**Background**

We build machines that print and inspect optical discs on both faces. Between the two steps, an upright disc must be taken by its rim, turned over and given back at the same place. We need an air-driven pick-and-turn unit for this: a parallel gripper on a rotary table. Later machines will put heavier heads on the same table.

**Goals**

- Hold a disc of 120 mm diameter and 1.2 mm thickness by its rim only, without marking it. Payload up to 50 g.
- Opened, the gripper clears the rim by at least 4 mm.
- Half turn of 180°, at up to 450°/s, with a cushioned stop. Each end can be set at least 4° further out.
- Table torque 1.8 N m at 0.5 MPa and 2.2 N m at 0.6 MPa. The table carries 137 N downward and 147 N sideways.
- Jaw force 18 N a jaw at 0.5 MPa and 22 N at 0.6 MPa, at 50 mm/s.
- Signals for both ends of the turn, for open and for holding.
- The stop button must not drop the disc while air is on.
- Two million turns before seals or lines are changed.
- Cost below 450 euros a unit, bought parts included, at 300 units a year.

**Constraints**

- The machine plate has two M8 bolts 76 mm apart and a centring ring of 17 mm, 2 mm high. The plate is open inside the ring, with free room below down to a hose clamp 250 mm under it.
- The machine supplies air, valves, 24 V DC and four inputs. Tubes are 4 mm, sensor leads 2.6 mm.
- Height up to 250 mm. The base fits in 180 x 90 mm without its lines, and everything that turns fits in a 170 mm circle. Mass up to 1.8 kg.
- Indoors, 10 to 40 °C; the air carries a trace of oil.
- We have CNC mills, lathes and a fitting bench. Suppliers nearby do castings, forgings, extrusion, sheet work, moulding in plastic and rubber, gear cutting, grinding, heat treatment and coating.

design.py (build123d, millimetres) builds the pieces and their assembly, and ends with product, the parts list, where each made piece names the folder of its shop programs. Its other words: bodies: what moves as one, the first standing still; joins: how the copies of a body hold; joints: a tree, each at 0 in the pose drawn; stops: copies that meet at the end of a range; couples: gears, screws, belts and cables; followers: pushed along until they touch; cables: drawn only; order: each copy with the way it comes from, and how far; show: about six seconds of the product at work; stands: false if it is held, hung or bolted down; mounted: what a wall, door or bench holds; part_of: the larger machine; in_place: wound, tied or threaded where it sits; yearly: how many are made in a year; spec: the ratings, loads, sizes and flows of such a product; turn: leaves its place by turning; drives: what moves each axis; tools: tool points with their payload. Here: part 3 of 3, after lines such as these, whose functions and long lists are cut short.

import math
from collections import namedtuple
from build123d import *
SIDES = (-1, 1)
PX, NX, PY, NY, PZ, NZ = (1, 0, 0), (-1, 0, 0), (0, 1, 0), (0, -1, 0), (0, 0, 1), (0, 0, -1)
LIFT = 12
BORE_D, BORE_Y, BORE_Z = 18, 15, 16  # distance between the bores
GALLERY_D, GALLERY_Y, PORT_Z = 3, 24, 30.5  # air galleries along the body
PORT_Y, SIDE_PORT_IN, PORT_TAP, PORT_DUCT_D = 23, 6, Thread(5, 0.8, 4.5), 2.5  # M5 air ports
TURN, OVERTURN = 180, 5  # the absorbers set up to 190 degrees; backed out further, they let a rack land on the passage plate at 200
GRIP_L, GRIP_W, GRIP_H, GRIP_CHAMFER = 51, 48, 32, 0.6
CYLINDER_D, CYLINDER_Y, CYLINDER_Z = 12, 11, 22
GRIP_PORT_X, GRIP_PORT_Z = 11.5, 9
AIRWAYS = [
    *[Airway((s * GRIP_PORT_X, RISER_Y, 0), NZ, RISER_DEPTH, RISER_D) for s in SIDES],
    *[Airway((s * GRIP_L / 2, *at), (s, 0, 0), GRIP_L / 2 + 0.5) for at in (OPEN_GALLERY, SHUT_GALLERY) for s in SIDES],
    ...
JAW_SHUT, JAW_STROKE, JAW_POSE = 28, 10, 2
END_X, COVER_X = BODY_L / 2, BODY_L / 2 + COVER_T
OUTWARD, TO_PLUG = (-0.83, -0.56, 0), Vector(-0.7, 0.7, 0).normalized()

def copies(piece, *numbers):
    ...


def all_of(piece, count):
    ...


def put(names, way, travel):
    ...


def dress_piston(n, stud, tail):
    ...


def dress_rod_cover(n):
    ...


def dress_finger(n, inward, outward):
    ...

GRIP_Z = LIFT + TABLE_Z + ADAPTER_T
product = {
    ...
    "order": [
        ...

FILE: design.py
        # A jig on the port end holds both racks at their depths by the setting flats, teeth inward; the pinion slides in with its dowel toward the rear
        {"group": "pinion", "steps": [{"put": ["Pinion-1"]}, put("Pinion flange-1", PZ, 16), put(["Main bearing outer-1", "Main bearing inner-1"], PZ, 12), put("Pinion dowel-1", PZ, 10)]},
        put("@pinion", PZ, 40),
        put("Bearing retainer-1", PZ, 12), put(all_of("Retainer screw", 4), PZ, 16),
        put("Table-1", PZ, 14), put(all_of("Table screw", 6), PZ, 28),
        put(all_of("Bore gasket", 2) + all_of("Gallery gasket", 2), PX, 5),
        {"group": "end cover", "steps": [{"put": ["End cover-1"]}, put("Passage seal-1", NX, 8), put("Passage plate-1", NX, 8)]},
        put("@end cover", PX, 15), put(copies("Cover screw", 5, 6, 7, 8), PX, 25),
        {"group": "port cover", "steps": [{"put": ["Port cover-1"]}, put(all_of("Cover gasket", 2), PX, 5)]},
        put("@port cover", NX, 15), put(all_of("Cover screw", 4), NX, 25),
        *[put(copies("Absorber", n) + copies("Absorber cap", n) + copies("Absorber rod", n), NX, 25) for n in (1, 2)],
        put(all_of("Seal washer", 2), NX, 38), put(all_of("Absorber nut", 2), NX, 38),
        put("Port gasket-1", NY, 4), put("Port gasket-2", PY, 4), put(copies("Port gasket", 3, 4), NX, 4), put("Port plug-1", NY, 8), put("Port plug-2", PY, 8),
        put(["Table throttle-2", "Rear swivel-1"], NX, 40), put(["Table throttle-1", "Front swivel-1"], NX, 40),
        put(all_of("Table switch", 2), PX, 62), put(copies("Switch screw", 1, 2), PY, 8),
        {"group": "adapter", "steps": [{"put": ["Adapter-1"]}, put("Table dowel-1", NZ, 8), put("Gripper dowel-1", PZ, 8)]},
        put("@adapter", PZ, 10), put(all_of("Adapter screw", 4), PZ, 22),
        {"group": "gripper", "steps": [
            {"put": ["Gripper body-1"]},
            *[put(name, airway.out, 10) for name, airway in zip(all_of("Plug ball", len(AIRWAYS)), AIRWAYS)],
            put(copies("Rack bush", 1, 3), NX, 12), put(copies("Rack bush", 2, 4), PX, 12), put("Idler axle-1", NZ, 22),
            dress_piston(1, PX, NX), put("@piston 1", PX, 68), dress_piston(2, NX, PX), put("@piston 2", NX, 68),
            # A tapered sleeve on each stud leads the rod packing's lip over the shoulder
            *[step for n, way in zip((1, 2, 3, 4), (NX, PX, NX, PX)) for step in (dress_rod_cover(n), put(f"@rod cover {n}", way, 32), put(f"Rod cover ring-{n}", way, 22))],
            put("Guide rack-1", PX, 68), put("Guide rack-2", NX, 68),
            put("Idler pinion-1", NZ, 16), put("Wave washer-1", NZ, 10), put("Pinion cover-1", NZ, 10), put("Pinion cover ring-1", NZ, 6),
            *[step for n, way in ((1, PX), (2, NX)) for step in (
                put(copies("Shoulder washer", 2 * n - 1, 2 * n), way, 14), put(f"Jaw-{n}", way, 16), put(copies("Rod washer", 2 * n - 1, 2 * n), way, 10), put(copies("Rod nut", 2 * n - 1, 2 * n), way, 10),
                put(f"Adjuster-{n}", way, 16), put(f"Adjuster nut-{n}", way, 10))]]},
        put("@gripper", PZ, 10), put(all_of("Gripper screw", 2), PZ, 45),
        put("Gripper switch-1", NX, 55), put("Gripper switch-2", PX, 40), put(copies("Switch screw", 3, 4), NY, 8),
        # Each push-in fitting swivels aside while its hexagon is tightened
        put(copies("Port gasket", 5, 6), NY, 4), put(["Gripper throttle-1", "Opening swivel-1"], NY, 30), put(["Gripper throttle-2", "Shutting swivel-1"], NY, 30),
        dress_finger(1, NX, PX), put("@finger 1", PX, 15), put(copies("Finger screw", 1, 2), PX, 16),
        dress_finger(2, PX, NX), put("@finger 2", NX, 15), put(copies("Finger screw", 3, 4), NX, 16),
        {"put": ["Left tie-1", "Right tie-1", "Loop tie-1", "Bench tie-1", *all_of("Lead tie", 2)], "in_place": "tied"},
        {"put": all_of("Marker sleeve", 2), "in_place": "threaded"},
        put("Lead plug-1", TO_PLUG, 20), {"put": ["Plug tie-1"], "in_place": "tied"},
    ],
    "show": [{"move": {"grip": JAW_STROKE - JAW_POSE}, "seconds": 0.7}, {"move": {"grip": 0.5}, "seconds": 0.7}, {"move": {"turn": TURN}, "seconds": 1.6},
             {"move": {"grip": JAW_STROKE - JAW_POSE}, "seconds": 0.7}, {"move": {"turn": 0}, "seconds": 1.6}, {"move": {"grip": 0}, "seconds": 0.7}],
    "stands": False,
    "mounted": ["Rotary body-1"],
    "part_of": "disc handling machine",
    "spec": {
        "grams": 1580,
        "volts": 24,
        # From each port to the far end of the other bore
        "flows": [*[{"of": "air", "bar": 6, "in": [2 - COVER_X, s * PORT_Y, LIFT + PORT_Z], "out": [END_X - 0.7, -s * BORE_Y, LIFT + BORE_Z], "bore": 1.5} for s in SIDES],
                  *[{"of": "air", "bar": 6, "in": [s * GRIP_PORT_X, 2 - GRIP_W / 2, GRIP_Z + GRIP_PORT_Z], "out": [-s * 12.8, CYLINDER_Y, GRIP_Z + CYLINDER_Z + 4], "bore": 0.8} for s in SIDES]],
        "loads": [{"in": "Rotary body-1", "bar": 6}, {"in": "Gripper body-1", "bar": 6}, {"joint": "turn", "newton_metres": 2.2}, {"joint": "grip", "newtons": 41},
                  {"on": "Table-1", "newtons": 147, "way": PY}, {"on": "Table-1", "newtons": 137, "way": NZ},
                  {"on": "Pad-2", "newtons": 41, "way": PX}],
    },
}
